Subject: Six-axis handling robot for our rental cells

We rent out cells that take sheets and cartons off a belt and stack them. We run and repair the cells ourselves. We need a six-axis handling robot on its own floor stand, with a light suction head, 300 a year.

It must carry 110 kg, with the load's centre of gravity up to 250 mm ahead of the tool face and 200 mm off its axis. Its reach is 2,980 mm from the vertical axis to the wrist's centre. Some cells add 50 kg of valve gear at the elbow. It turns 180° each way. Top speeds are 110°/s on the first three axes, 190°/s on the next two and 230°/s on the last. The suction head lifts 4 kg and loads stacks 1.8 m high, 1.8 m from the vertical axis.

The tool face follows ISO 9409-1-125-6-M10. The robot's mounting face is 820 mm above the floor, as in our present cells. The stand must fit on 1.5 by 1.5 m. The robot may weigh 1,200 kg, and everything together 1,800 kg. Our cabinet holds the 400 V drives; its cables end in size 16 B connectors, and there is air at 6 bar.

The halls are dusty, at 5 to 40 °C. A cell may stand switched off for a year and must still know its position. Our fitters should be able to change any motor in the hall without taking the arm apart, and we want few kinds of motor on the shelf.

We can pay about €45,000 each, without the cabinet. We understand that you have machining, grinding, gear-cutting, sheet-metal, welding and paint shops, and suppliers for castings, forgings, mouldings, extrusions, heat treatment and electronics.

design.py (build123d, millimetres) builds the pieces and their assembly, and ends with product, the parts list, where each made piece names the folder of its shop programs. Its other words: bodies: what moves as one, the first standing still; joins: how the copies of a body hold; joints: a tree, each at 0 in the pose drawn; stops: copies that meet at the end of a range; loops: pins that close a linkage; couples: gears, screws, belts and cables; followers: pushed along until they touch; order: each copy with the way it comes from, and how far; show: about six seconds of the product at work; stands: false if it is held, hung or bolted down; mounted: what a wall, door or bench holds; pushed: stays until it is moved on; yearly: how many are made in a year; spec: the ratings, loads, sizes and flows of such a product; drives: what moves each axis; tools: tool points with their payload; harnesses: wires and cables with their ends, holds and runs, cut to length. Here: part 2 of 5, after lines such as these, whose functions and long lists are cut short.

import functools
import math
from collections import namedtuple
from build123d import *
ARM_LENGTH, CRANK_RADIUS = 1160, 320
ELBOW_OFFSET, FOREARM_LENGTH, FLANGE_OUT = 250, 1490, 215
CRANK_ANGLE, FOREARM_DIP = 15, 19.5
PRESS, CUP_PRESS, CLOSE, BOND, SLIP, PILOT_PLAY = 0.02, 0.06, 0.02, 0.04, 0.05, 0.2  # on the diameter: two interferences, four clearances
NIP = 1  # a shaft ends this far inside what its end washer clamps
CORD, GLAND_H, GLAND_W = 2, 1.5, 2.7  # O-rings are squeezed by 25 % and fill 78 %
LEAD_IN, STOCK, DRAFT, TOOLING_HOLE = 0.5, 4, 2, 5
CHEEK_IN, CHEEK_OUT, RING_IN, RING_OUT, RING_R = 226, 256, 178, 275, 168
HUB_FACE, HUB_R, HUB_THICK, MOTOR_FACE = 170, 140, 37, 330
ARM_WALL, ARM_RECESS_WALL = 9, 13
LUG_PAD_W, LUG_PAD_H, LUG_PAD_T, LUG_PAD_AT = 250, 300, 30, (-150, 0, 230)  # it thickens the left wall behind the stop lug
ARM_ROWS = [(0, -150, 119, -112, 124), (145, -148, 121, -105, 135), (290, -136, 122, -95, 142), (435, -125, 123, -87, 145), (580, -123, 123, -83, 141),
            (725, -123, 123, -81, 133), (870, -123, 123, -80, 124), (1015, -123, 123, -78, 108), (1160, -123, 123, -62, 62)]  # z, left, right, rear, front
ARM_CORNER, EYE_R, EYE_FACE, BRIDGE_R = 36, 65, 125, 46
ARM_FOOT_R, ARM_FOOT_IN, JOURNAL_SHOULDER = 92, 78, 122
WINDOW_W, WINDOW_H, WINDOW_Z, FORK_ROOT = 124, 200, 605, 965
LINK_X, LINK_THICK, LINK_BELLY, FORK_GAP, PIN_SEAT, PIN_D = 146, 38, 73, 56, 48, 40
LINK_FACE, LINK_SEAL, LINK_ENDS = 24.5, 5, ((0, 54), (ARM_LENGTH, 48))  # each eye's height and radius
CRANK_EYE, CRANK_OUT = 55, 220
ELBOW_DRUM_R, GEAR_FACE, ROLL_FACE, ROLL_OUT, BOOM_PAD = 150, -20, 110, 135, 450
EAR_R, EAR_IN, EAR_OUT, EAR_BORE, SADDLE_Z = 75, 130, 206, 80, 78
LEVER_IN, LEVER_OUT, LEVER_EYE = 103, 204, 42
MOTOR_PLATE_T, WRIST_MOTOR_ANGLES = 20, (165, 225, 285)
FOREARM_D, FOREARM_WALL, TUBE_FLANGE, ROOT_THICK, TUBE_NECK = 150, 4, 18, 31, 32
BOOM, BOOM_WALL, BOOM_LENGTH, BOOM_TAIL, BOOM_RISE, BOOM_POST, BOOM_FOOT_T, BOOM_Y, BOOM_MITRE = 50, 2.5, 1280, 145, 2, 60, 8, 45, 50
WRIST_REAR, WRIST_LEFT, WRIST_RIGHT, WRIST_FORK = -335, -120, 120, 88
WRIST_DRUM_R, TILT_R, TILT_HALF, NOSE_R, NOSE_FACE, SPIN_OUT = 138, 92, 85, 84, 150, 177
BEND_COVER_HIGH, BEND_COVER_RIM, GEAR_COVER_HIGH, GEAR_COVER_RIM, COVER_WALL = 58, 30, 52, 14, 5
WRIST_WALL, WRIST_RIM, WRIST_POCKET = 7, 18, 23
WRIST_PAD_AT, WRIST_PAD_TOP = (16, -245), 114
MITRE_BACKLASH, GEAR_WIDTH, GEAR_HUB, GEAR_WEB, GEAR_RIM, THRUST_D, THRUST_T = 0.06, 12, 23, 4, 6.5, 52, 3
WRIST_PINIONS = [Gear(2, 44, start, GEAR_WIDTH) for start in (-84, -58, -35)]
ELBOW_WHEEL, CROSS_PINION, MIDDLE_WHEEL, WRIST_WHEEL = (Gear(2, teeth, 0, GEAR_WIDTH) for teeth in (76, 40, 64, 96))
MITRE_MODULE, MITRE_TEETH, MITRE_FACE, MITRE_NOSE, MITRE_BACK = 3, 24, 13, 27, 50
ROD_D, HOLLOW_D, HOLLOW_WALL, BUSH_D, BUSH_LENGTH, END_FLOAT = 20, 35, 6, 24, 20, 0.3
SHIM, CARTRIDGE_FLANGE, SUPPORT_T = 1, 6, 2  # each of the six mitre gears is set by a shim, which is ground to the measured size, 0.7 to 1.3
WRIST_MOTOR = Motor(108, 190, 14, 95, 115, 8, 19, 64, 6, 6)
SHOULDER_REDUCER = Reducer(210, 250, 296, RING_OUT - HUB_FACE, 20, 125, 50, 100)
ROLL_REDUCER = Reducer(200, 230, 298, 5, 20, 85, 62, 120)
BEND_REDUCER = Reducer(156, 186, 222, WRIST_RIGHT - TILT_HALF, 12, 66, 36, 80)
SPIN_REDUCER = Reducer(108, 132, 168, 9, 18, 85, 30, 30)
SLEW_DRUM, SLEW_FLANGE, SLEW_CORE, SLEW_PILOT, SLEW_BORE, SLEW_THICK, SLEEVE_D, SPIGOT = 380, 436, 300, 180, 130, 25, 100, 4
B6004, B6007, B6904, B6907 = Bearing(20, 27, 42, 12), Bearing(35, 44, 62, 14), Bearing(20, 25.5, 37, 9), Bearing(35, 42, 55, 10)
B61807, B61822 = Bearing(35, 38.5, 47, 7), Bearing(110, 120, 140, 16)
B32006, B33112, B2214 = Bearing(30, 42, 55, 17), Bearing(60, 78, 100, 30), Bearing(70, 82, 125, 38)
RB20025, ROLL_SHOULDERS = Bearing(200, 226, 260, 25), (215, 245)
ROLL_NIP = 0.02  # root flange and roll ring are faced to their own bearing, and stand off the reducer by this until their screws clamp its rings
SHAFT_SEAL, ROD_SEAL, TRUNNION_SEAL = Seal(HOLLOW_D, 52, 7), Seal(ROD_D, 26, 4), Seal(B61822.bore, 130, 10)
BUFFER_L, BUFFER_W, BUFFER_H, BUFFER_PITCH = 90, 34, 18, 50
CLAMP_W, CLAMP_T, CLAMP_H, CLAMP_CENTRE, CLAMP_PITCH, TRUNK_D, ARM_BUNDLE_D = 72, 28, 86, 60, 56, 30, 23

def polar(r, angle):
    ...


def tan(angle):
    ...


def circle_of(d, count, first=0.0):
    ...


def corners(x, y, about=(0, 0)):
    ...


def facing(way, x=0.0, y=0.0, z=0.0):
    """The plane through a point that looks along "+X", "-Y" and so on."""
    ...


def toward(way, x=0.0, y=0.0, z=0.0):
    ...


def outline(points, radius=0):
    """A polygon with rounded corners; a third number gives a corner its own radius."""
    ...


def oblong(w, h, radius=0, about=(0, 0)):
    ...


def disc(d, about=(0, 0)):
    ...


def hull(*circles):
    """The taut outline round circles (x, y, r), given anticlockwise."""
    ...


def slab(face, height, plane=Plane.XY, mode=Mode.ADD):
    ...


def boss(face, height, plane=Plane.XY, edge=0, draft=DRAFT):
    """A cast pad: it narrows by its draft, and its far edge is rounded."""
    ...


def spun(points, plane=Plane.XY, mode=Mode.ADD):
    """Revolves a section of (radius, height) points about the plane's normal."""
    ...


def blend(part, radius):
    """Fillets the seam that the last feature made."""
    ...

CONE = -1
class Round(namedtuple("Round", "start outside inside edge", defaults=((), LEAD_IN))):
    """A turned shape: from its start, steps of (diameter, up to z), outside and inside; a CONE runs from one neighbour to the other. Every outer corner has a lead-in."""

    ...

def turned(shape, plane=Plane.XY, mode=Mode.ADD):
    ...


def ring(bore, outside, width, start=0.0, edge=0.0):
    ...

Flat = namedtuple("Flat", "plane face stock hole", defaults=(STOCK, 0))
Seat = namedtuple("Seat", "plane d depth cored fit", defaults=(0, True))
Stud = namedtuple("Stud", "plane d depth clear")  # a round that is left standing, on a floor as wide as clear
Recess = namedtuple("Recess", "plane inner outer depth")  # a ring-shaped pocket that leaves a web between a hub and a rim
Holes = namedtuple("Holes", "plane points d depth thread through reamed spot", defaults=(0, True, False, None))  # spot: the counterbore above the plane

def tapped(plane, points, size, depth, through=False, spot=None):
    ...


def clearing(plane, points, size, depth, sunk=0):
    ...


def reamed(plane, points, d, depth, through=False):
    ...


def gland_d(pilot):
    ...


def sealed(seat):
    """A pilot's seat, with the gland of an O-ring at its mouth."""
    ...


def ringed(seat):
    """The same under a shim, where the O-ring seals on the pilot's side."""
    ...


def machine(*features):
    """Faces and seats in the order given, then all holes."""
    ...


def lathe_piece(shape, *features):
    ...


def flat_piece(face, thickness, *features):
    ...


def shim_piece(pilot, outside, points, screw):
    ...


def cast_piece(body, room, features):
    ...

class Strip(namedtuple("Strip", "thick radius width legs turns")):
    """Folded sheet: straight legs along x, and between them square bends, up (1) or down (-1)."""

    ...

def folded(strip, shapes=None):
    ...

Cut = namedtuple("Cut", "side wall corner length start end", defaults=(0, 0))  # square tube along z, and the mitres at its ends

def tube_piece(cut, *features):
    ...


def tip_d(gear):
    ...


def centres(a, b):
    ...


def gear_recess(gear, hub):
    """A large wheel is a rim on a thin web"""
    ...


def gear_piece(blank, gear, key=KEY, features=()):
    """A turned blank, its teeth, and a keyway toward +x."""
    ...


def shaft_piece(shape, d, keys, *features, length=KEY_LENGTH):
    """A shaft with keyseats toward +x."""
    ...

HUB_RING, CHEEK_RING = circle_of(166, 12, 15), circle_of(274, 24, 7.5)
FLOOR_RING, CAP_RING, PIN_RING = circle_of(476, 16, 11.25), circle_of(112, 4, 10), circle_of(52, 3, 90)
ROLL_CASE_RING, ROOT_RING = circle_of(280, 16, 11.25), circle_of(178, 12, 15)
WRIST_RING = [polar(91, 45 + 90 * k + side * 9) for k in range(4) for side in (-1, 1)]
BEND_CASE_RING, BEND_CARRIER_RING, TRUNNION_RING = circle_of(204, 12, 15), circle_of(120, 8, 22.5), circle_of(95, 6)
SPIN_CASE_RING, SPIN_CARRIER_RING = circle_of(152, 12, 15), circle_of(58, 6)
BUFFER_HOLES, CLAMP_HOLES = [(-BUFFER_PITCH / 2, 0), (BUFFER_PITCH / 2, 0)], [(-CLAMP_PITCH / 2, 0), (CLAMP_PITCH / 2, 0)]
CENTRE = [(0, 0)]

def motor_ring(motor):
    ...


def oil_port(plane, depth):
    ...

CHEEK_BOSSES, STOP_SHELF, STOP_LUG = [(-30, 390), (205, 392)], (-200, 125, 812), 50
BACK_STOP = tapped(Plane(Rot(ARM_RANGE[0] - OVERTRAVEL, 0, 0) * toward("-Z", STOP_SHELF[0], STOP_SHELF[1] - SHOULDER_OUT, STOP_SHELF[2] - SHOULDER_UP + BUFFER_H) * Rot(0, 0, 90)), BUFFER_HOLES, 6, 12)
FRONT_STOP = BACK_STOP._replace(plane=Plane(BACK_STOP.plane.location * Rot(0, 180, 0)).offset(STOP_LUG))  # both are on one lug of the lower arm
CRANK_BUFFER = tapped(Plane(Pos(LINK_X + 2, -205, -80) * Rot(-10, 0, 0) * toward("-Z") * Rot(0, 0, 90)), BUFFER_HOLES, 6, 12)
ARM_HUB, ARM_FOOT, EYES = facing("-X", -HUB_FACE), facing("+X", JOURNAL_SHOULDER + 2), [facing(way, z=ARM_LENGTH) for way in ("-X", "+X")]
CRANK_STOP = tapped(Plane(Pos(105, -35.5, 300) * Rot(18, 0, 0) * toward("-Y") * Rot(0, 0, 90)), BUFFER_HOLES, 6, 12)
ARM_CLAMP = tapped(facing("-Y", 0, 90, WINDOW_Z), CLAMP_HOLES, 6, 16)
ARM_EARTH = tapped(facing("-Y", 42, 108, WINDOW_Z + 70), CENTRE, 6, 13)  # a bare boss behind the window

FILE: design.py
ARM_HUB_CUTS = [Flat(ARM_HUB, disc(226)), Seat(ARM_HUB, SHOULDER_REDUCER.pilot, SPIGOT + 1), tapped(ARM_HUB, HUB_RING, 16, HUB_THICK, True)]
ARM_FOOT_CUTS = [Flat(ARM_FOOT, disc(160), hole=110), Seat(ARM_FOOT, B2214.outside + PRESS, JOURNAL_SHOULDER + 3 - ARM_FOOT_IN, 117)]  # the bearing floats in it
ELBOW_SEAL, CONE_BACK = 10, 112
EYE_BEARING = CONE_BACK - B33112.width
EYE_CUTS = [[Flat(eye.offset(EYE_FACE), disc(2 * EYE_R), hole=90), Seat(eye.offset(EYE_FACE), B33112.outside - 2 * PRESS, EYE_FACE - EYE_BEARING, 90)] for eye in EYES]
HUB_RIM, HUB_COVER_T, HUB_COVER_RING = facing("+X", -76), 2, [polar(123, angle) for angle in (190, 270, 350)]
HUB_COVER_SCREWS = clearing(facing("+Z", z=HUB_COVER_T), HUB_COVER_RING, 6, HUB_COVER_T)
ARM_JIG_HOLES = [CRANK_STOP, BACK_STOP, FRONT_STOP, ARM_CLAMP, ARM_EARTH, tapped(HUB_RIM, HUB_COVER_RING, 6, 12), tapped(facing("-Y", 0, -83, WINDOW_Z), corners(76, 20), 8, 14, True)]
ARM_TOOLING = Holes(facing("+X", 126), [(90, 170), (90, 520), (-45, 540), (-40, 1000), (70, 1000)], TOOLING_HOLE, 280)  # holds the casting on the mill
ARM_ARCH = outline([(HUB_RIM.origin.X, -190), (ARM_FOOT_IN, -190), (ARM_FOOT_IN, 96, 30), (HUB_RIM.origin.X, 50, 40)])
ARM_FORK = outline([(-82, 1290), (-82, 1085, 100), (-72, FORK_ROOT, 70), (56, FORK_ROOT, 60), (74, 1088, 20), (74, 1290)])  # the right leg carries the link's pull


def arm_loft(wall):
    """The arm's trunk, or the room inside it. Its sides lean in from the parting at y = 0."""
    sections = []
    for z, left, right, rear, front in ARM_ROWS:
        x0, x1, y0, y1, r = left + wall, right - wall, rear + wall, front - wall, ARM_CORNER - wall
        a, b = -y0 * tan(DRAFT), y1 * tan(DRAFT)
        sections.append(facing("+Z", z=z) * outline([(x1, 0), (x1 - b, y1, r), (x0 + b, y1, r), (x0, 0), (x0 + a, y0, r), (x1 - a, y0, r)]))
    loft(sections)


def crank_recess(wall=0):
    """The hollow in the arm's right side that the crank's inner ear swings into."""
    y, z = CRANK_STOP.plane.origin.Y, CRANK_STOP.plane.origin.Z
    shape = outline([(-170, 70, 12), (y + 230 * tan(18), 70, 20), (y - 190 * tan(18), z + 190, 12), (-170, z + 190, 12)])
    slab(Face(shape.outer_wire().offset_2d(wall + 8)) if wall else shape, 80, facing("+X", 84 - wall), Mode.SUBTRACT)


@functools.cache
def arm_body():
    with BuildPart() as part:
        arm_loft(0)
        crank_recess()
        spun([(0, 70), (HUB_R, 70), (HUB_R, HUB_FACE - 12, 8), (114, HUB_FACE - 10), (112, HUB_FACE + STOCK - 2), (0, HUB_FACE + STOCK)], facing("-X"))
        add([boss(disc(2 * ARM_FOOT_R + 8), 44, facing("+X", ARM_FOOT_IN - 8)), boss(disc(160), 18, ARM_FOOT.offset(STOCK - 18))])
        slab(ARM_FORK, 320, facing("-Y", y=170), Mode.SUBTRACT)
        half = [(BRIDGE_R, 42, 20), (EYE_R + 1, 66, 8), (EYE_R - 1, EYE_FACE + STOCK, 0), (0, EYE_FACE + STOCK, 0)]
        spun([(r, -x, corner) for r, x, corner in half[::-1]] + half, Plane(EYES[1].location * Rot(0, 0, 90)))
        add(boss(oblong(BUFFER_L + 4, 100, 8, (0, -30)), STOP_LUG, Plane(BACK_STOP.plane.location * Rot(0, 180, 0)), 5, 0))
    return part.part


@functools.cache
def arm_room():
    with BuildPart() as part:
        arm_loft(ARM_WALL)
        split(bisect_by=facing("+Z", z=ARM_LENGTH - 95), keep=Keep.BOTTOM)
        split(bisect_by=facing("+Z", z=30), keep=Keep.TOP)
        crank_recess(ARM_RECESS_WALL)
        slab(disc(2 * HUB_R), 40, facing("-X", HUB_THICK + 3 - HUB_FACE), Mode.SUBTRACT)
        slab(outline([(ARM_FOOT_IN, 0), (130, 0), (130, 250), (ARM_FOOT_IN, 100)]), 300, facing("-Y", y=150), Mode.SUBTRACT)
        add(boss(oblong(CLAMP_W + 20, CLAMP_T + 10, 10), 50, ARM_CLAMP.plane.offset(-50), 3), mode=Mode.SUBTRACT)
        add(boss(disc(24), 24, ARM_EARTH.plane.offset(-24), 2), mode=Mode.SUBTRACT)
        add(boss(oblong(LUG_PAD_W, LUG_PAD_H, 60), LUG_PAD_T, facing("+X", *LUG_PAD_AT), draft=45), mode=Mode.SUBTRACT)
        spun([(0, 60), (106, 60), (102, HUB_FACE - HUB_THICK, 4), (0, HUB_FACE - HUB_THICK)], facing("-X"))
        slab(ARM_ARCH, 380, facing("-Y", y=190))
        slab(oblong(340, 340) - hull((0, 0, ARM_FOOT_R), (14, 190, 146)), 110, facing("+X", ARM_FOOT_IN - 30))
        slab(oblong(WINDOW_W, WINDOW_H, 45), 90, facing("-Y", 0, -45, WINDOW_Z))
        half = [(B33112.bore / 2 + 5, 48, 20), (45, 72, 6), (45, EYE_FACE + 40, 0), (0, EYE_FACE + 40, 0)]
        spun([(r, -x, corner) for r, x, corner in half[::-1]] + half, EYES[1])
        slab(disc(117), 80, facing("+X", ARM_FOOT_IN - 4))
    return part.part


def make_lower_arm():
    return cast_piece(arm_body(), arm_room(), [*ARM_HUB_CUTS, *ARM_FOOT_CUTS, *EYE_CUTS[0], *EYE_CUTS[1], *ARM_JIG_HOLES, ARM_TOOLING])


def make_hub_cover():
    return flat_piece(disc(2 * HUB_R - 4) & oblong(300, 160, about=(0, -72)), HUB_COVER_T, HUB_COVER_SCREWS)


# One steel shaft runs through both of the elbow's taper bearings and holds their preload. The pin fixes it to the right ear; the sleeve slides in the left one as the yoke warms.
# The shim lies on the shaft's end, under the cap, and is changed with the joint in place; cones and sleeve slide on the shaft
SEAL_LAND, PIN_RIM, PIN_TOP, SHAFT_HALF, ELBOW_SHIM, ELBOW_WASHER = 75, 12, EAR_OUT + 26, 189, 2, 10
PIN_HEAD, SLEEVE_END = [(136, EAR_OUT + PIN_RIM), (86, PIN_TOP)], SHAFT_HALF + ELBOW_SHIM
ELBOW_SHAFT = Round(-SHAFT_HALF, [(B33112.bore - BOND, SHAFT_HALF)])
ELBOW_PIN = Round(CONE_BACK, [(SEAL_LAND, EAR_IN - 2), (EAR_BORE - CLOSE, EAR_OUT), *PIN_HEAD], [(B33112.bore, SHAFT_HALF), (0, PIN_TOP)], 1)
ELBOW_SLEEVE = Round(CONE_BACK, [(SEAL_LAND, EAR_IN - 2), (EAR_BORE - CLOSE, SLEEVE_END)], [(B33112.bore, SLEEVE_END)], 1)
ELBOW_CAP = Round(EAR_OUT - 3, [(EAR_BORE - PILOT_PLAY, EAR_OUT), *PIN_HEAD], [(40, PIN_TOP - 10), (0, PIN_TOP)], 1)
ELBOW_SHAFT_TAPS, PIN_TAP = [tapped(facing(way).offset(SHAFT_HALF), CENTRE, 16, 32) for way in ("-Z", "+Z")], tapped(facing("-Z", z=SHAFT_HALF), CENTRE, 16, 26)
PULLER_HOLES = tapped(facing("+Z", z=SLEEVE_END), circle_of(70, 2), 5, 12)
ELBOW_PIN_SCREWS = clearing(facing("+Z", z=EAR_OUT + PIN_RIM - 3), CAP_RING, 10, PIN_RIM - 3, 3)


def make_elbow_pin():
    return lathe_piece(ELBOW_PIN, ELBOW_PIN_SCREWS, PIN_TAP)


def make_elbow_shaft():
    return lathe_piece(ELBOW_SHAFT, *ELBOW_SHAFT_TAPS)


def make_elbow_sleeve():
    return lathe_piece(ELBOW_SLEEVE, PULLER_HOLES)


def make_elbow_cap():
    return lathe_piece(ELBOW_CAP, ELBOW_PIN_SCREWS)


# ================================================================ Crank and link
CRANK_PIN = facing("-X", LINK_X, -CRANK_RADIUS)
JOURNAL = Stud(facing("-X", JOURNAL_SHOULDER - B2214.width + NIP), B2214.bore + PRESS, B2214.width - NIP, 100)  # it carries the arm's right foot, so that the link's pull goes no further
JOURNAL_END = tapped(JOURNAL.plane, CENTRE, 12, 25)
PIN_NUT_ROOM = Seat(facing("+X", CRANK_OUT, -CRANK_RADIUS), 52, CRANK_OUT - LINK_X - PIN_SEAT)
CRANK_MARKS = [(-196, 30), (-196, -34)]  # bosses for the calibration gauge
CRANK_OUTER_CUTS = [Flat(facing("+X", HUB_FACE), disc(226)), Seat(facing("+X", HUB_FACE), SHOULDER_REDUCER.pilot, SPIGOT + 1),
                    tapped(facing("+X", HUB_FACE), HUB_RING, 16, HUB_THICK, True), PIN_NUT_ROOM, tapped(facing("+X", CRANK_OUT + 3), CRANK_MARKS, 12, 16)]
CRANK_INNER_CUTS = [Flat(CRANK_PIN.offset(PIN_SEAT), disc(76)), Seat(CRANK_PIN.offset(PIN_SEAT), PIN_D, 2 * PIN_SEAT + 1), tapped(CRANK_PIN.offset(PIN_SEAT), PIN_RING, 5, 12),
                    Flat(JOURNAL.plane, disc(84)), JOURNAL, JOURNAL_END]


@functools.cache
def crank_body():
    out, back = facing("+X", LINK_X), facing("-X", LINK_X)
    web = hull((0, 0, 112), (-CRANK_RADIUS, 0, CRANK_EYE))
    with BuildPart() as part:
        add(boss(web, CRANK_OUT - LINK_X, out, 12))
        spun([(0, HUB_FACE - 6), (RING_R + 6, HUB_FACE - 6), (RING_R + 9, CRANK_OUT + 5), (0, CRANK_OUT + 5)], facing("+X"), Mode.SUBTRACT)
        add(boss(web, 10, back, 4))
        add(boss(hull((-205, 14, 52), (-CRANK_RADIUS, 0, CRANK_EYE - 2)), PIN_SEAT - 2, back, 8))
        add(boss(disc(74), 8, CRANK_PIN.offset(PIN_SEAT + STOCK - 8)))
        inner, end = HUB_FACE - HUB_THICK, JOURNAL.plane.origin.X - STOCK
        spun([(0, end), (41, end), (43, inner, 8), (104, inner, 4), (106, inner + 8), (HUB_R - 1, inner + 8, 3), (HUB_R, LINK_X), (HUB_R - 1, HUB_FACE - 3, 5), (113, HUB_FACE - 3), (112, HUB_FACE + STOCK), (0, HUB_FACE + STOCK)], facing("+X"))
        add([boss(disc(30, at), 12, facing("+X", CRANK_OUT - 9), 2) for at in CRANK_MARKS])
        slab(oblong(BUFFER_L, BUFFER_W, 4), 30, CRANK_BUFFER.plane.offset(-30))
    return part.part


@functools.cache
def crank_room():
    """The gap of the fork, with room for the link's swing, and a hollow behind the journal."""
    with BuildPart() as part:
        slab(outline([(-100, -95), (20, -95), (58, -32, 30), (178, 36, 20), (178, 150), (-100, 150)]), FORK_GAP, facing("+X", LINK_X - FORK_GAP / 2, -CRANK_RADIUS))
        spun([(0, 130), (20, 130, 10), (36, HUB_FACE + STOCK + 2), (0, HUB_FACE + STOCK + 2)], facing("+X"))
    return part.part


def make_crank():
    return cast_piece(crank_body(), crank_room(), [*CRANK_OUTER_CUTS, *CRANK_INNER_CUTS, CRANK_BUFFER])


LINK_PARTING = 6 - LINK_THICK / 2
LINK_OUTLINE = [(-42, 0, 10), (44, 0, 10), (-31, 235, 80), (-18, 370, 200), (-4, 450, 60), (-14, 520, 60), (6, 860, 900), (42, ARM_LENGTH, 10), (-40, ARM_LENGTH, 10), (-142, 690, 200), (-146, 370, 200)]
LINK_SWELL = [(-72, 128, 14), (-27, 128, 14), (-42, 235, 80), (-40, 330, 100), (-9, 450, 60), (-19, 520, 40), (-136, 700, 22), (-141, 370, 200)]
LINK_BUFFER = tapped(Plane(Pos(0, -23, 300) * Rot(-5, 0, 0) * toward("+Y") * Rot(0, 0, 90)), BUFFER_HOLES, 6, 12)
LINK_EYES = [[facing(way, z=z).offset(LINK_FACE) for z, _ in LINK_ENDS] for way in ("-X", "+X")]
LINK_CUTS = [[f for eye in side for f in (Flat(eye, disc(88)), Seat(eye, B32006.outside - CUP_PRESS, LINK_FACE - LINK_THICK / 2 + B32006.width))] for side in LINK_EYES]  # for a cup and its seal
LINK_TOOLING = Holes(facing("-X", -LINK_THICK / 2), [(-54, -165), (-70, -500), (-42, -800), (-4, -1060)], TOOLING_HOLE, LINK_BELLY + 2)  # holds the casting on the mill
LINK_BORES = [Holes(eye, CENTRE, 49, 2 * LINK_FACE + STOCK) for eye in LINK_EYES[0]]
NIPPLE_TAPS = [tapped(facing("-Y", 0, -r, z), CENTRE, 6, 8) for z, r in LINK_ENDS]
GREASE_WAYS = [Holes(tap.plane, CENTRE, 3, r - LINK_BORES[0].d / 2) for tap, (_, r) in zip(NIPPLE_TAPS, LINK_ENDS)]  # they open between the cups


@functools.cache
def link_body():
    with BuildPart() as part:
        add(boss(outline(LINK_OUTLINE), LINK_THICK - 8, facing("+X", LINK_PARTING), 6))
        add(boss(outline([(y, -z, r) for y, z, r in LINK_OUTLINE]), 5, facing("-X", LINK_PARTING), 3))
        add(boss(outline(LINK_SWELL), LINK_BELLY - 16, facing("+X", LINK_PARTING + 10), 10, 7))  # the swelling is the forearm's counterweight
        blend(part, 3)
        half, pad = LINK_THICK / 2, LINK_FACE + STOCK
        for z, r in LINK_ENDS:
            spun([(0, -pad), (42, -pad), (43, 0.5 - half), (r - 1, 0.5 - half), (r, LINK_PARTING), (r - 1, half - 1), (43, half - 1), (42, pad), (0, pad)], facing("+X", z=z))
        slab(oblong(BUFFER_L, BUFFER_W - 4, 3), 24, LINK_BUFFER.plane.offset(-24))
    return part.part


def make_link():
    return cast_piece(link_body(), None, [*LINK_BORES, *LINK_CUTS[0], *LINK_CUTS[1], LINK_BUFFER, LINK_TOOLING, *NIPPLE_TAPS, *GREASE_WAYS])


PIN_FLANGE, PIN_NUT = 6, -50
LINK_PIN = Round(PIN_NUT - 10, [(25, PIN_NUT + 4), (B32006.bore, LINK_THICK / 2), (PIN_D - PRESS, PIN_SEAT), (63, PIN_SEAT + PIN_FLANGE)], edge=1)
LINK_PIN_THREAD = (25, 1.5, LINK_PIN.start, PIN_NUT + 1.5)
LINK_PIN_SCREWS = clearing(facing("+Z", z=PIN_SEAT + PIN_FLANGE), PIN_RING, 5, PIN_FLANGE)
PIN_SLEEVE = ring(B32006.bore + SLIP, PIN_D - SLIP, -PIN_NUT - LINK_THICK / 2, PIN_NUT, LEAD_IN)


def make_link_pin():
    return lathe_piece(LINK_PIN, LINK_PIN_SCREWS)


def make_pin_sleeve():
    return lathe_piece(PIN_SLEEVE)


# ================================================================ Elbow housing
LEVER_AT = polar(CRANK_RADIUS, 180 + FOREARM_DIP - CRANK_ANGLE)
LEVER_PIN = facing("+X", LINK_X, *LEVER_AT)
GEAR_CASE, ROLL_SEAT = facing("-Y", 0, GEAR_FACE, ELBOW_OFFSET), facing("+Y", 0, ROLL_FACE, ELBOW_OFFSET)
GEAR_CASE_OUTLINE = outline([(93, -180), (93, 70), (40, 112), (0, 113, 0), (-180, 108), (-180, -30), (-146, -146), (-30, -180)], 22)
WRIST_MOTORS_AT = [polar(centres(WRIST_PINIONS[0], ELBOW_WHEEL), angle) for angle in WRIST_MOTOR_ANGLES]
PLATE_SCREWS, PLATE_DOWELS = [(74, 62), (20, 98), (-42, 98), (-120, 97), (-156, -48), (-48, -156), (80, -50)], [(50, 86), (-152, -78)]
BOOM_SEAT, BOOM_SCREWS = facing("+Z", 0, BOOM_Y, BOOM_PAD), corners(55, 36)
ELBOW_BRACKET_SEAT = tapped(facing("-X", -186, 15, 272), [(0, -30), (0, 30)], 8, 12)
ELBOW_EARTH = tapped(facing("-X", -88, BOOM_Y - 25, BOOM_PAD - 30), CENTRE, 6, 14)  # left bare
ELBOW_PORTS = [oil_port(facing("+X", x, 68, ELBOW_OFFSET + z), depth) for x, z, depth in ((145, 56, 44), (151, 18, 37))]
ELBOW_FRONT_CUTS = [Flat(ROLL_SEAT, disc(2 * ELBOW_DRUM_R), hole=220), *sealed(Seat(ROLL_SEAT, ROLL_REDUCER.body, 30, 222)), tapped(ROLL_SEAT, ROLL_CASE_RING, 8, 24)]
ELBOW_REAR_CUTS = [Flat(GEAR_CASE, GEAR_CASE_OUTLINE)]
EARS = [facing(way).offset(EAR_OUT) for way in ("-X", "+X")]
EAR_CUTS = [[Flat(ear, disc(2 * EAR_R - 4), hole=70), Seat(ear, EAR_BORE, EAR_OUT - EAR_IN + 1, 72), tapped(ear, CAP_RING, 10, 29)] for ear in EARS]
LEVER_CUTS = [Seat(facing("+X", LEVER_OUT, *LEVER_AT), 65, LEVER_OUT - LINK_X - PIN_SEAT, fit=False), Seat(LEVER_PIN.offset(PIN_SEAT), PIN_D, 2 * PIN_SEAT + 1), tapped(LEVER_PIN.offset(PIN_SEAT), PIN_RING, 5, 12)]
SADDLE_ROWS = [(-172, -12, 87, 140), (-136, -13, 88, 215), (0, -17, 92, 215), (136, -13, 88, 222), (198, -11, 86, 128)]  # x, rear, front, top: it joins the drum to both ears
ELBOW_TOP_CUTS = [Flat(BOOM_SEAT, oblong(176, 108, 4)), tapped(BOOM_SEAT, BOOM_SCREWS, 8, 20)]
ELBOW_JIG_HOLES = [tapped(GEAR_CASE, PLATE_SCREWS, 8, 18), reamed(GEAR_CASE, PLATE_DOWELS, 8, 12), ELBOW_BRACKET_SEAT, ELBOW_EARTH,
                   tapped(facing("-Y", y=-9), [(-36, 430), (36, 430), (70, 388), (120, 278), (128, 236)], 8, 16),  # for a cell's own brackets
                   tapped(facing("+X", 88, BOOM_Y, BOOM_PAD - 36), corners(38, 18), 10, 16)]  # for the forearm's extra load


def gear_case():
    with BuildPart() as part:
        slab(GEAR_CASE_OUTLINE, 110, GEAR_CASE.offset(STOCK - 110))
        split(bisect_by=Plane((0, 70, 0), z_dir=(-tan(DRAFT), 1, 0)), keep=Keep.BOTTOM)
        fillet(part.faces().sort_by(Axis.Y)[-1].edges(), 14)
    return part.part

@functools.cache
def elbow_body():
    y, z = LEVER_AT
    lever = outline([(y - LEVER_EYE - 2, z - 47, 36), (-60, -16, 12), (68, -16, 6), (97, 84, 60), (97, 140, 20), (-40, 122, 90), (-160, 126, 90), (y - LEVER_EYE - 2, z + 28, 36)])
    with BuildPart() as part:
        spun([(0, -17), (ELBOW_DRUM_R, -8, 16), (ELBOW_DRUM_R, ROLL_FACE + STOCK), (0, ROLL_FACE + STOCK)], facing("+Y", z=ELBOW_OFFSET))
        add([half := boss(oblong(104, 110, 6, (BOOM_Y, BOOM_PAD + STOCK - 55)), 88, facing("+X"), 3, 1), half.mirror(Plane.YZ)])
        blend(part, 4)
        add(gear_case())
        loft([facing("+X", x) * outline([(rear, SADDLE_Z), (front, SADDLE_Z), (front, top), (rear, top)], 10) for x, rear, front, top in SADDLE_ROWS], ruled=True)
        add(boss(lever, LEVER_OUT - LEVER_IN, facing("+X", LEVER_IN), 6))
        add(boss(outline([(58, 36, 6), (-68, -16, 6), (-94, 84, 60), (-94, 150, 30), (18, 150, 20), (18, 80, 30)]), 46, facing("-X", -EAR_IN).rotated((180, 0, 0)), 6))
        add([boss(disc(2 * EAR_R + 2), EAR_OUT + STOCK - EAR_IN, ear.offset(EAR_IN - EAR_OUT)) for ear in EARS])
        add(boss(disc(2 * LEVER_EYE - 8), 14, facing("-X", LINK_X - PIN_SEAT + 14, *LEVER_AT), 3))
        add(boss(oblong(44, 96, 10), 20, ELBOW_BRACKET_SEAT.plane.offset(-20), 3))
        add([boss(disc(32), 22, port.plane.offset(-20), 2) for port in ELBOW_PORTS])
    return part.part


@functools.cache
def elbow_room():
    with BuildPart() as part:
        spun([(0, -150), (82, -150), (82, -84), (118, -84, 6), (118, -30), (111, -24), (111, 20), (0, 20)], ROLL_SEAT)
        for at in WRIST_MOTORS_AT:
            spun([(0, -71), (50, -71, 6), (50, 20), (0, 20)], Plane(GEAR_CASE.location * Pos(*at)))
        slab(outline([(-90, -90), (200, -90), (178, 2, 20), (30, 66, 50), (-90, 110)]), FORK_GAP, LEVER_PIN.offset(-FORK_GAP / 2))
        slab(outline([(-296, -66), (-296, -100), (130, -100), (130, SADDLE_Z - 2), (-24, SADDLE_Z - 2, 20)]), EAR_IN - LEVER_IN + 4, facing("+X", LEVER_IN - 4))  # the lower arm swings here
        slab(outline([(-262, 22), (-172, -24), (-142, -3), (-90, 8), (-66, 48, 40), (-20, 68, 60), (24, 68, 50), (66, 38), (72, 88), (-30, 88), (-44, 102), (-156, 104, 30)], 7), 36, facing("+X", LINK_X - 3))  # lever, saddle and pad are hollow
        slab(outline([(-128, 106), (172, 102), (172, 124), (112, 210), (-100, 210), (-150, 130)], 10), 52, facing("-Y", y=66))
        slab(oblong(116, 44, 12, (0, BOOM_Y + 6)), 120, facing("+Z", z=BOOM_PAD - 155))
        for ear in EARS:
            slab(disc(72), 100, ear.offset(-90))
    return part.part


def make_elbow_housing():
    return cast_piece(elbow_body(), elbow_room(), [*ELBOW_FRONT_CUTS, *ELBOW_REAR_CUTS, *EAR_CUTS[0], *EAR_CUTS[1], *LEVER_CUTS, *ELBOW_TOP_CUTS, *ELBOW_PORTS, *ELBOW_JIG_HOLES])


MOTOR_SEATS = [facing("+Z", *at, MOTOR_PLATE_T) for at in WRIST_MOTORS_AT]
MOTOR_PLATE_SCREWS = clearing(facing("+Z", z=MOTOR_PLATE_T), PLATE_SCREWS, 8, MOTOR_PLATE_T)
PLATE_CAP_SEAT = Seat(MOTOR_PLATE_SCREWS.plane, 28, 7)
MOTOR_PLATE_CUTS = [MOTOR_PLATE_SCREWS, PLATE_CAP_SEAT, reamed(MOTOR_PLATE_SCREWS.plane, PLATE_DOWELS, 8, MOTOR_PLATE_T, True),
                    *[f for seat in MOTOR_SEATS for f in (*sealed(Seat(seat, WRIST_MOTOR.pilot, MOTOR_PLATE_T + 0.5)), tapped(seat, motor_ring(WRIST_MOTOR), 8, 13))]]
MOTOR_PLATE_INNER_CUTS = [Seat(facing("-Z"), B6004.outside - PRESS, B6004.width), Seat(facing("-Z", z=B6004.width), 36, 2, fit=False)]
PINION_SEAT, ROLL_INPUT_D = -WRIST_MOTOR.reach - NIP, 55
WRIST_PINION_BLANKS = [Round(min(g.start, PINION_SEAT), [(34, g.start)] * (g.start > PINION_SEAT) + [(tip_d(g), g.start + g.width), (34 if g.start > PINION_SEAT else 44, -6)],
                             [(32, PINION_SEAT)] * (g.start < PINION_SEAT) + [(WRIST_MOTOR.shaft, -6)]) for g in WRIST_PINIONS]
COLLAR_TOP = GEAR_WIDTH + 2 * THRUST_T  # the bend gear's collar centres the rear thrust bearing, and reaches over the spin gear's hub
ELBOW_WHEEL_BLANKS = [ring(ROLL_INPUT_D + BOND, tip_d(ELBOW_WHEEL), GEAR_WIDTH, edge=LEAD_IN),
                      Round(GEAR_WIDTH - GEAR_HUB, [(THRUST_D, 0), (tip_d(ELBOW_WHEEL), GEAR_WIDTH), (62, COLLAR_TOP)], [(HOLLOW_D + SLIP, GEAR_WIDTH), (THRUST_D + PILOT_PLAY, COLLAR_TOP)]),
                      Round(GEAR_WIDTH + 3 - GEAR_HUB, [(THRUST_D - 1, 0), (tip_d(ELBOW_WHEEL), GEAR_WIDTH), (32, GEAR_WIDTH + 3 - END_FLOAT)], [(ROD_D + SLIP, GEAR_WIDTH + 3 - END_FLOAT)])]

ELBOW_WHEEL_RECESSES = [gear_recess(ELBOW_WHEEL, hub) for hub in (74, 66, 54)]


def make_motor_plate():
    return flat_piece(GEAR_CASE_OUTLINE, MOTOR_PLATE_T, *MOTOR_PLATE_CUTS, *MOTOR_PLATE_INNER_CUTS)


def make_roll_pinion():
    return gear_piece(WRIST_PINION_BLANKS[0], WRIST_PINIONS[0])


def make_bend_pinion():
    return gear_piece(WRIST_PINION_BLANKS[1], WRIST_PINIONS[1])


def make_spin_pinion():
    return gear_piece(WRIST_PINION_BLANKS[2], WRIST_PINIONS[2])


def make_roll_gear():
    return gear_piece(ELBOW_WHEEL_BLANKS[0], ELBOW_WHEEL, features=[ELBOW_WHEEL_RECESSES[0]])


def make_bend_gear():
    return gear_piece(ELBOW_WHEEL_BLANKS[1], ELBOW_WHEEL, features=[ELBOW_WHEEL_RECESSES[1]])


def make_spin_gear():
    return gear_piece(ELBOW_WHEEL_BLANKS[2], ELBOW_WHEEL, features=[ELBOW_WHEEL_RECESSES[2]])


ELBOW_BRACKET = Strip(6, 8, 70, (387, 137), (-1,))
ELBOW_BRACKET_AT = Plane((ELBOW_BRACKET_SEAT.plane.origin.X, 30, 50), x_dir=(0, -1, 0), z_dir=(-1, 0, 0)).location
ELBOW_BRACKET_SIDE = outline([(0, 176, 8), (130, 160, 40), (300, -35, 30), (387, -35), (387, 35), (375, 35, 5), (330, 190, 30), (150, 268, 40), (0, 268, 8)])
ELBOW_BRACKET_SCREWS = clearing(Plane(ELBOW_BRACKET_AT.inverse() * ELBOW_BRACKET_SEAT.plane.offset(ELBOW_BRACKET.thick).location), ELBOW_BRACKET_SEAT.points, 8, ELBOW_BRACKET.thick)
ELBOW_CLAMP = clearing(Plane(ELBOW_BRACKET.leg(1).location * Pos(100, 0) * Rot(180, 0, 0)), CLAMP_HOLES, 6, ELBOW_BRACKET.thick)


def make_elbow_bracket():
    with BuildPart() as part:
        folded(ELBOW_BRACKET, {0: ELBOW_BRACKET_SIDE})
        machine(ELBOW_BRACKET_SCREWS, ELBOW_CLAMP)
    return part.part


# ================================================================ Hose boom
BOOM_TUBE, BOOM_POST_TUBE = Cut(BOOM, BOOM_WALL, 5, BOOM_LENGTH, -20, -BOOM_MITRE), Cut(BOOM, BOOM_WALL, 5, BOOM_POST, 0, BOOM_RISE)
BOOM_FOOT_SCREWS = clearing(facing("+Z", z=BOOM_FOOT_T), BOOM_SCREWS, 8, BOOM_FOOT_T)
HOLDER_HOLES = Holes(facing("+X", BOOM / 2), [(0, 90), (0, 680), (0, 1235)], 9, BOOM_WALL)


def make_boom():
    return tube_piece(BOOM_TUBE, HOLDER_HOLES)


def make_boom_post():
    return tube_piece(BOOM_POST_TUBE)


def make_boom_foot():
    return flat_piece(oblong(140, 100, 8), BOOM_FOOT_T, BOOM_FOOT_SCREWS, Holes(BOOM_FOOT_SCREWS.plane, CENTRE, 10, BOOM_FOOT_T))


# ================================================================ Forearm
FOREARM_BORE, FOREARM_END = FOREARM_D - 2 * FOREARM_WALL, FOREARM_LENGTH + WRIST_REAR
FOREARM_TUBE = ring(FOREARM_BORE, FOREARM_D, FOREARM_END - ROLL_OUT - ROOT_THICK - TUBE_FLANGE - 2 * TUBE_NECK)
WRIST_PILOT, WRIST_FLATS, WRIST_CORNERS, PILOT_BORE, NECK_BORE, BACKING = 136, 172, 208, 128, 136, 12
ROOT_BEARING = SPIGOT + 1
ROOT_SEAL = ROOT_BEARING + B6007.width + 2


def weld_neck(flange):
    """It is bevelled to its root and backs the seam, for a butt weld through the whole wall."""
    end = flange + TUBE_NECK
    return [(160, flange + 2), (CONE, end - 10), (FOREARM_D, end - 8), (CONE, end - 2), (FOREARM_BORE - PILOT_PLAY, end + BACKING)]


# Faces, pilots and seats of both flanges keep some stock, and are ground in line once the forearm is welded and stress-relieved
def root_flange(stock=0.0):
    seats = [(ROLL_REDUCER.pilot, ROOT_BEARING), (B6007.outside - PRESS, ROOT_BEARING + B6007.width), (SHAFT_SEAL.outside, ROOT_SEAL + SHAFT_SEAL.width)]
    return Round(ROLL_NIP - stock, [(RB20025.bore - CLOSE + 2 * stock, RB20025.width - stock), (ROLL_SHOULDERS[0], ROOT_THICK), *weld_neck(ROOT_THICK)],
                 [(gland_d(ROLL_REDUCER.pilot), GLAND_H), *[(d - 2 * stock, z - stock) for d, z in seats], (44, ROOT_THICK), (NECK_BORE, ROOT_THICK + TUBE_NECK + BACKING)])


def wrist_flange(stock=0.0):
    return Round(-SPIGOT, [(WRIST_PILOT - SLIP + 2 * stock, -stock), (WRIST_CORNERS, TUBE_FLANGE), *weld_neck(TUBE_FLANGE)], [(PILOT_BORE, SPIGOT), (NECK_BORE, TUBE_FLANGE + TUBE_NECK + BACKING)])


ROOT_RECESS = Recess(facing("+Z", z=ROOT_THICK), 74, NECK_BORE - 4, 18)
ROOT_SCREWS, WRIST_SCREWS = (clearing(facing("+Z", z=thick), points, 10, thick) for points, thick in ((ROOT_RING, ROOT_THICK), (WRIST_RING, TUBE_FLANGE)))
# The forearm turns in a crossed roller bearing of its own, which bears 18 000 N m of tilt: weight and 110 kg ask 2800, and a hard stop of axis 3 asks 8000
ROLL_LIP = RB20025.width + 8
ROLL_RING = Round(ROLL_NIP - ROLL_REDUCER.seat, [(ROLL_REDUCER.flange, ROLL_LIP)], [(RB20025.outside + CLOSE, RB20025.width), (ROLL_SHOULDERS[1], ROLL_LIP)], 1)
ROLL_RING_SCREWS = clearing(facing("+Z", z=ROLL_LIP), ROLL_CASE_RING, 8, ROLL_LIP + ROLL_REDUCER.seat)

# The long shafts point rearward: z is 0 at the elbow and falls toward the wrist. The wrist locates them, and they slide in their wheels and bearings at the elbow
SPIN_CROSS_Y = -centres(WRIST_WHEEL, MIDDLE_WHEEL)
BEND_CROSS_Y = SPIN_CROSS_Y - centres(MIDDLE_WHEEL, CROSS_PINION)
BEND_APEX, SPIN_APEX = -FOREARM_LENGTH - BEND_CROSS_Y, -FOREARM_LENGTH - SPIN_CROSS_Y
WHEEL_Z = [MOTOR_PLATE_T - GEAR_FACE + g.start for g in WRIST_PINIONS]
MITRE_KEY = (MITRE_NOSE + MITRE_BACK) / 2
BEND_SHAFT = ring(HOLLOW_D - 2 * HOLLOW_WALL, HOLLOW_D, WHEEL_Z[1] + GEAR_WIDTH - BEND_APEX - MITRE_NOSE, BEND_APEX + MITRE_NOSE, LEAD_IN)
SPIN_SHAFT = Round(SPIN_APEX + MITRE_NOSE, [(ROD_D, B6004.width - GEAR_FACE)])
BEND_SHAFT_KEYS, SPIN_SHAFT_KEYS = ((apex + MITRE_KEY, WHEEL_Z[k] + ELBOW_WHEEL_BLANKS[k].start + GEAR_HUB / 2) for k, apex in ((1, BEND_APEX), (2, SPIN_APEX)))
BUSH_SEATS = [reamed(facing(way, z=z), CENTRE, BUSH_D, BUSH_LENGTH + sunk) for way, z, sunk in (("-Z", BEND_SHAFT.start, 0), ("+Z", BEND_SHAFT.end, ROD_SEAL.width + 2))]
ROD_SEAL_SEAT = Holes(BUSH_SEATS[1].plane, CENTRE, ROD_SEAL.outside, ROD_SEAL.width, through=False)  # its seal parts the elbow's oil from the wrist's
MIDDLE_BUSH_D, MIDDLE_BUSH_Z = HOLLOW_D - 2 * HOLLOW_WALL - BOND, (BEND_SHAFT.start + BEND_SHAFT.end - BUSH_SEATS[1].depth) / 2  # halfway between the other two, it keeps the rod from whirling


def end_taps(shaft):
    return [tapped(facing(way, z=z), CENTRE, 6, 15) for way, z in (("-Z", shaft.start), ("+Z", shaft.end))]


SPIN_SHAFT_END = end_taps(SPIN_SHAFT)[0]


def make_forearm_tube():
    return lathe_piece(FOREARM_TUBE)


def make_root_flange():
    return lathe_piece(root_flange(), ROOT_RECESS, ROOT_SCREWS)


def make_roll_ring():
    return lathe_piece(ROLL_RING, ROLL_RING_SCREWS)


def make_wrist_flange():
    with BuildPart() as part:
        turned(wrist_flange())
        slab(oblong(WRIST_FLATS, WRIST_FLATS), 80, Plane.XY.offset(-10), Mode.INTERSECT)
        machine(WRIST_SCREWS)
    return part.part


def make_bend_shaft():
    return shaft_piece(BEND_SHAFT, HOLLOW_D, BEND_SHAFT_KEYS, *BUSH_SEATS, ROD_SEAL_SEAT)


def make_spin_shaft():
    return shaft_piece(SPIN_SHAFT, ROD_D, SPIN_SHAFT_KEYS, SPIN_SHAFT_END)


# ================================================================ The wrist's cartridges: each carries one mitre gear, on two bearings close behind it
# For the long shafts z runs rearward from the wrist's centre, for the cross shafts to the left
BARREL_D, BARREL_BORE, BARREL_FLANGE, BARREL_SEAT, BARREL_RING = 102, 80, 126, 316, circle_of(114, 4, 45)
CROSS_D, CROSS_FLANGE, CROSS_SEAT, CROSS_RING = 78, 100, 107, circle_of(89, 4, 45)
SPIN_BEARINGS, BEND_BEARINGS, CROSS_BEARINGS = ((MITRE_BACK - y, MITRE_BACK - y + span) for y, span in ((SPIN_CROSS_Y, 14), (BEND_CROSS_Y, 27), (0, 42)))
BEND_HOUSING_SEAT, BARREL_FLOOR, CROSS_HUB = BARREL_SEAT + SHIM + CARTRIDGE_FLANGE, SPIN_BEARINGS[1] + B6904.width, CROSS_BEARINGS[1] + B6004.width


def cartridge(d, flange, seat, bearing, pair, between=(), beyond=(), nose=()):
    top, bore = seat + SHIM + CARTRIDGE_FLANGE, bearing.outside - PRESS
    inside = [(bore, pair[0] + bearing.width), *(between or [(bearing.outside - 5, pair[1])]), (bore, pair[1] + bearing.width), *beyond]
    return Round(pair[0] + 1, [*nose, (d - SLIP, seat + SHIM), (flange, top)] + [(d, inside[-1][1])] * (not beyond), inside)


def cartridge_screws(seat, points):
    return clearing(facing("+Z", z=seat + SHIM + CARTRIDGE_FLANGE), points, 5, CARTRIDGE_FLANGE)


WRIST_SEAL = BEND_BEARINGS[0] + B6007.width + 3  # it shuts the wrist's oil in, between the bend shaft's two bearings
SPIN_BARREL = cartridge(BARREL_D, BARREL_FLANGE, BARREL_SEAT, B6904, SPIN_BEARINGS, beyond=[(BARREL_BORE, BEND_HOUSING_SEAT - GLAND_W), (BARREL_BORE + 2 * GLAND_H, BEND_HOUSING_SEAT)], nose=[(52, BARREL_FLOOR - 8)])
BEND_HOUSING = cartridge(BARREL_BORE, BARREL_FLANGE, BEND_HOUSING_SEAT, B6007, BEND_BEARINGS, between=[(47, WRIST_SEAL), (SHAFT_SEAL.outside, BEND_BEARINGS[1])])
CROSS_HOUSING = cartridge(CROSS_D, CROSS_FLANGE, CROSS_SEAT, B6004, CROSS_BEARINGS, beyond=[(46, CROSS_SEAT + SHIM + CARTRIDGE_FLANGE)], nose=[(56, 82)])
SPIN_BARREL_SCREWS, BEND_HOUSING_SCREWS, CROSS_HOUSING_SCREWS = cartridge_screws(BARREL_SEAT, BARREL_RING), cartridge_screws(BEND_HOUSING_SEAT, BARREL_RING), cartridge_screws(CROSS_SEAT, CROSS_RING)
BARREL_WINDOW = Seat(facing("-X", -BARREL_D / 2, 0, -BEND_CROSS_Y), 82, 28, fit=False)  # the bend cross shaft's gear comes in here
CROSS_SPACER = ring(ROD_D + 0.1, 26, CROSS_BEARINGS[1] - MITRE_BACK - B6004.width, MITRE_BACK + B6004.width, LEAD_IN)


def make_spin_barrel():
    return lathe_piece(SPIN_BARREL, BARREL_WINDOW, SPIN_BARREL_SCREWS)


def make_bend_housing():
    return lathe_piece(BEND_HOUSING, BEND_HOUSING_SCREWS)


def make_cross_housing():
    return lathe_piece(CROSS_HOUSING, CROSS_HOUSING_SCREWS)


def make_cross_spacer():
    return lathe_piece(CROSS_SPACER)


def make_barrel_shim():
    return shim_piece(BARREL_D, BARREL_FLANGE, BARREL_RING, 5)


def make_housing_shim():
    return shim_piece(BARREL_BORE, BARREL_FLANGE, BARREL_RING, 5)


def make_cross_shim():
    return shim_piece(CROSS_D, CROSS_FLANGE, CROSS_RING, 5)


# ================================================================ Wrist
WRIST_ROWS = [(WRIST_REAR - STOCK, -89, 89, 87, 32), (-280, -94, 95, 91, 28), (-200, -98, 104, 98, 22), (-110, -100, 110, 108, 20), (0, -100, 110, 112, 20)]  # y, left, right, half height, corner
WRIST_BACK, GEAR_SIDE, BEND_SIDE = facing("-Y", y=WRIST_REAR), facing("-X", WRIST_LEFT), facing("+X", WRIST_RIGHT)
GEAR_COVER_ENDS = ((0, 0, 126), (-230, 0, 104))  # the cover's raw inside stays over 5 from all that turns
GEAR_COVER_RING = [polar(118, a) for a in (-80, -27, 27, 80)] + [(x, side * z) for x, z in ((-112, 107.5), (-242, 95), (-315, 45)) for side in (-1, 1)]
BEND_COVER_RING = circle_of(254, 16, 11.25)
GEAR_ROOM_LEFT, GEAR_ROOM_RIGHT, GEAR_ROOM_REAR, FORK_FLOOR, PAD_WALL = -86, 95, -304, -104, 14
WRIST_PORT = oil_port(facing("+Z", *WRIST_PAD_AT, WRIST_PAD_TOP - 2), PAD_WALL)
TRUNNION_COLLAR_D, TRUNNION_COLLAR_T = 116, 2  # it keeps the bearing off the sleeve gear
TRUNNION_SEAT, TRUNNION_HOLE = TRUNNION_COLLAR_T + B61822.width + 1, TRUNNION_SEAL.outside - 2 * STOCK  # the bearing finds its place as the trunnion is shimmed
BARREL_FACE, CROSS_FACES = facing("-Y", y=-BARREL_SEAT), [facing("-X", -CROSS_SEAT, y) for y in (BEND_CROSS_Y, SPIN_CROSS_Y)]
WRIST_REAR_CUTS = [Flat(WRIST_BACK, oblong(180, 178, 30), hole=120), *sealed(Seat(WRIST_BACK, WRIST_PILOT, -WRIST_REAR - BARREL_SEAT, WRIST_PILOT - 2 * STOCK)), tapped(WRIST_BACK, WRIST_RING, 10, 30),
                   *ringed(Seat(BARREL_FACE, BARREL_D, BARREL_SEAT + GEAR_ROOM_REAR + 1, BARREL_D - 2 * STOCK)), tapped(BARREL_FACE, BARREL_RING, 5, BARREL_SEAT + GEAR_ROOM_REAR, True)]
WRIST_LEFT_CUTS = [Flat(GEAR_SIDE, hull(*GEAR_COVER_ENDS)), Seat(GEAR_SIDE, B61822.outside - 2 * PRESS, TRUNNION_SEAT, TRUNNION_HOLE),
                   Seat(GEAR_SIDE.offset(-TRUNNION_SEAT), TRUNNION_SEAL.outside, TRUNNION_SEAL.width, TRUNNION_HOLE), tapped(GEAR_SIDE, GEAR_COVER_RING, 6, 13),
                   *[f for face in CROSS_FACES for f in (Seat(face.offset(-WRIST_LEFT - CROSS_SEAT), CROSS_FLANGE + 1, -WRIST_LEFT - CROSS_SEAT, CROSS_D - 2 * STOCK, False),
                                                         Seat(face, CROSS_D, CROSS_SEAT + GEAR_ROOM_LEFT + 11, CROSS_D - 2 * STOCK), tapped(face, CROSS_RING, 5, 10))]]
WRIST_RIGHT_CUTS = [Flat(BEND_SIDE, disc(2 * WRIST_DRUM_R), hole=176), *sealed(Seat(BEND_SIDE, BEND_REDUCER.body, WRIST_RIGHT - WRIST_FORK + 1, 178)),
                    tapped(BEND_SIDE, BEND_CASE_RING, 8, 21), tapped(BEND_SIDE, BEND_COVER_RING, 6, 14)]


def wrist_loft(wall):
    """The wrist's trunk, or the room inside it."""
    rows = [(y, left + wall, right - wall, high - wall, r - wall) for y, left, right, high, r in WRIST_ROWS]
    loft([facing("-Y", y=y) * outline([(right, 0), (right - 4, high, r), (left + 4, high, r), (left, 0), (left + 4, -high, r), (right - 4, -high, r)]) for y, left, right, high, r in rows])


def nose_hollows(wall, mode):
    """The nose swings into these."""
    for angle in (-120, 120):
        slab(disc(2 * (NOSE_R + 3 + wall)), 230, Plane(Rot(angle, 0, 0) * toward("+Y")), mode)


@functools.cache
def wrist_body():
    with BuildPart() as part:
        wrist_loft(0)
        spun([(0, 30), (100, 30), (WRIST_DRUM_R + 1, 78, 20), (WRIST_DRUM_R - 1, WRIST_RIGHT + STOCK), (0, WRIST_RIGHT + STOCK)], facing("+X"))
        blend(part, 10)
        root = GEAR_SIDE.offset(STOCK - 46)
        add([boss(hull(*GEAR_COVER_ENDS), 46, root, draft=1), boss(hull(*GEAR_COVER_ENDS), 24, root, draft=45).mirror(root)])
        add(boss(oblong(120, 100, 24, WRIST_PAD_AT), 30, facing("+Z", z=WRIST_PAD_TOP - 30), 6, 25))
    return part.part


def gear_room():
    """It follows the outside at the wall's thickness, and leaves metal behind the forearm's screws"""
    front = FORK_FLOOR - WRIST_WALL
    with BuildPart() as part:
        wrist_loft(WRIST_WALL)
        slab(outline([(GEAR_ROOM_LEFT, GEAR_ROOM_REAR), (GEAR_ROOM_RIGHT, GEAR_ROOM_REAR), (GEAR_ROOM_RIGHT, front), (GEAR_ROOM_LEFT, front)], 6), 240, facing("+Z", z=-120), Mode.INTERSECT)
        add(boss(oblong(104, 84, 20, WRIST_PAD_AT), 22, facing("+Z", z=WRIST_PAD_TOP - PAD_WALL - 22), 6, 25))
        nose_hollows(WRIST_WALL, Mode.SUBTRACT)
        slab(oblong(300, 300) - outline(circle_of(228, 4)), 12, facing("+Y", y=GEAR_ROOM_REAR - 1), Mode.SUBTRACT)
    return part.part


def wrist_pocket():
    """Under the long cover only a rim and the bosses of the three bores stand to full height"""
    mouth = GEAR_SIDE.offset(STOCK + 2)
    with BuildPart() as part:
        add(boss(hull(*[(x, y, r - WRIST_RIM) for x, y, r in GEAR_COVER_ENDS]), WRIST_POCKET + STOCK + 2, mouth).mirror(mouth))
        for shape in (disc(B61822.outside + 20), hull(*[(y, 0, CROSS_FLANGE / 2 + 6) for y in (SPIN_CROSS_Y, WRIST_REAR)])):
            add(boss(shape, WRIST_POCKET + STOCK + 4, GEAR_SIDE.offset(-WRIST_POCKET - 1)), mode=Mode.SUBTRACT)
        fillet(part.edges().filter_by(lambda edge: edge.bounding_box().size.X > WRIST_POCKET and edge.center().Y < BEND_CROSS_Y), 5)
        fillet(part.faces().sort_by(Axis.X)[-1].edges(), 3)
    return part.part


@functools.cache
def wrist_room():
    hollows = [gear_room(), wrist_pocket()]
    with BuildPart() as part:
        slab(outline([(FORK_FLOOR, -170), (170, -170), (170, 170), (FORK_FLOOR, 170)]), 2 * WRIST_FORK, facing("+X", -WRIST_FORK))
        nose_hollows(0, Mode.ADD)
        add(hollows)
        for face in CROSS_FACES:
            slab(disc(CROSS_D - 2 * STOCK), 75, face.offset(-35))
        slab(disc(BARREL_D - 2 * STOCK), 40, BARREL_FACE.offset(-20))
        slab(disc(WRIST_PILOT - 2 * STOCK), 50, BARREL_FACE.offset(STOCK))
        slab(disc(TRUNNION_HOLE), 60, facing("-X", -80))
        slab(disc(178), 70, facing("+X", 80))
    return part.part


def make_wrist_body():
    return cast_piece(wrist_body(), wrist_room(), [*WRIST_REAR_CUTS, *WRIST_LEFT_CUTS, *WRIST_RIGHT_CUTS, WRIST_PORT])


TILT_LEFT, TILT_RIGHT, TILT_NOSE = facing("-X", SHIM - TILT_HALF), facing("+X", TILT_HALF), facing("+Y", y=NOSE_FACE - SHIM)
TRUNNION_SPIGOT, TRUNNION_NOSE = BARREL_BORE, 105  # a cone leads the trunnion into its seal
TILT_ROOM_LEFT, TILT_ROOM_RIGHT = -59, 51
TILT_PORT = oil_port(facing("-Z", 0, 76, 5 - NOSE_R), 16)
TILT_CUTS = [[Flat(TILT_RIGHT, disc(2 * TILT_R - 20), stock=STOCK + SHIM), Seat(TILT_RIGHT, BEND_REDUCER.pilot, SPIGOT + 1), Holes(TILT_RIGHT, CENTRE, 30, 20), tapped(TILT_RIGHT, BEND_CARRIER_RING, 10, 23)],
             [Flat(TILT_LEFT, disc(2 * TILT_R - 20), stock=STOCK + SHIM, hole=70), *ringed(Seat(TILT_LEFT, TRUNNION_SPIGOT, 28, 72)), tapped(TILT_LEFT, TRUNNION_RING, 5, 17)],
             [Flat(TILT_NOSE, disc(2 * NOSE_R), stock=STOCK + SHIM, hole=120), *ringed(Seat(TILT_NOSE, SPIN_REDUCER.body, 36, 124)), tapped(TILT_NOSE, SPIN_CASE_RING, 6, 18)]]


@functools.cache
def tilt_body():
    with BuildPart() as part:
        wide = TILT_HALF + STOCK
        spun([(0, -wide), (80, -wide), (81, 3 - TILT_HALF), (TILT_R - 2, 4 - TILT_HALF, 6), (TILT_R, 0), (TILT_R - 2, TILT_HALF - 4, 6), (81, TILT_HALF - 3), (80, wide), (0, wide)], Plane(toward("+X") * Rot(0, 0, 180)))
        spun([(0, 0), (NOSE_R - 12, 0), (NOSE_R, 100, 100), (NOSE_R, NOSE_FACE + STOCK), (0, NOSE_FACE + STOCK)], facing("+Y"))
    return part.part


@functools.cache
def tilt_room():
    """An even shell, which is thick only at its three rings of screws"""
    inside = TILT_R - WRIST_WALL
    with BuildPart() as part:
        spun([(0, 20), (62, 20), (69, 84, 40), (75, 102, 8), (75, 114, 5), (62, 124, 3), (62, NOSE_FACE + 50), (0, NOSE_FACE + 52)], facing("+Y"))
        for d, plane in ((112, facing("-X", TILT_ROOM_LEFT)), (146, facing("+X", TILT_ROOM_RIGHT))):
            spun([(0, 0), (d / 2, 0, 4), (d / 2 + 1, 30), (0, 30)], plane, Mode.SUBTRACT)
        spun([(0, 0), (36, 0), (36, TILT_HALF + 45), (0, TILT_HALF + 46)], facing("-X"))
        spun([(0, TILT_ROOM_LEFT), (55, TILT_ROOM_LEFT, 4), (56, -73, 5), (inside - 2, -73, 8), (inside, 0), (inside - 2, TILT_ROOM_RIGHT, 8), (50, TILT_ROOM_RIGHT, 4), (47, 69, 6), (0, 69)], facing("+X"))
    return part.part


def make_tilt_housing():
    return cast_piece(tilt_body(), tilt_room(), [*TILT_CUTS[0], *TILT_CUTS[1], *TILT_CUTS[2], TILT_PORT])


COVER_STOCK = 3
BEND_COVER_FACE, GEAR_COVER_FACE = Flat(facing("-Z"), disc(2 * WRIST_DRUM_R), COVER_STOCK, 220), Flat(facing("-Z"), hull(*GEAR_COVER_ENDS), COVER_STOCK)
BEND_COVER_SCREWS = clearing(facing("+Z", z=BEND_COVER_RIM - 6), BEND_COVER_RING, 6, BEND_COVER_RIM - 6, BEND_COVER_HIGH - BEND_COVER_RIM + 7)
GEAR_COVER_SCREWS = clearing(facing("+Z", z=GEAR_COVER_RIM), GEAR_COVER_RING, 6, GEAR_COVER_RIM, 4)
BEND_PORT = oil_port(facing("+Z", 84, -20, BEND_COVER_HIGH - 1.5), 11)
COVER_RING_D = 235
COVER_GLAND = Seat(facing("-Z"), gland_d(COVER_RING_D), GLAND_H, 228, False)


def bend_cover_body():
    with BuildPart() as part:
        spun([(0, -COVER_STOCK), (WRIST_DRUM_R, -COVER_STOCK), (WRIST_DRUM_R - 1, BEND_COVER_RIM, 3), (0, BEND_COVER_RIM)])
        add(boss(hull((0, 0, 118), (56, 0, 78)), BEND_COVER_HIGH - BEND_COVER_RIM + 2, facing("+Z", z=BEND_COVER_RIM - 2), 8, 5))
    return part.part


def bend_cover_room():
    with BuildPart() as part:
        spun([(0, -COVER_STOCK), (115, -COVER_STOCK), (111, BEND_COVER_HIGH - COVER_WALL, 6), (0, BEND_COVER_HIGH - COVER_WALL)])
        add(boss(disc(22), BEND_PORT.depth, BEND_PORT.plane).mirror(BEND_PORT.plane), mode=Mode.SUBTRACT)
    return part.part


def gear_cover_step(inset, high, edge):
    return boss(hull(*[(x, y, r - inset) for x, y, r in GEAR_COVER_ENDS]), high + COVER_STOCK, facing("+Z", z=-COVER_STOCK), edge)


def gear_cover_body():
    with BuildPart() as part:
        add(gear_cover_step(0, GEAR_COVER_RIM + 2, 2))
        add(gear_cover_step(14, GEAR_COVER_HIGH, 10))
        blend(part, 3)
    return part.part


def gear_cover_room():
    return gear_cover_step(14 + COVER_WALL, GEAR_COVER_HIGH - COVER_WALL, 4)


def make_bend_cover():
    return cast_piece(bend_cover_body(), bend_cover_room(), [BEND_COVER_FACE, COVER_GLAND, BEND_COVER_SCREWS, BEND_PORT])


def make_gear_cover():
    return cast_piece(gear_cover_body(), gear_cover_room(), [GEAR_COVER_FACE, GEAR_COVER_SCREWS])


# Inside the wrist z runs from its middle to the left
SLEEVE_BEARINGS = (MITRE_BACK, 87)
SLEEVE_HUB = SLEEVE_BEARINGS[1] + B6907.width

TRUNNION = Round(MITRE_BACK + 1, [(TRUNNION_SPIGOT - SLIP, TILT_HALF), (TRUNNION_NOSE, TILT_HALF + 1), (CONE, TILT_HALF + 6), (B61822.bore + PRESS, -WRIST_LEFT - TRUNNION_COLLAR_T), (TRUNNION_COLLAR_D, -WRIST_LEFT)],
                 [(B6907.outside - PRESS, MITRE_BACK + B6907.width), (50, SLEEVE_BEARINGS[1]), (B6907.outside - PRESS, SLEEVE_HUB), (78, -WRIST_LEFT)])
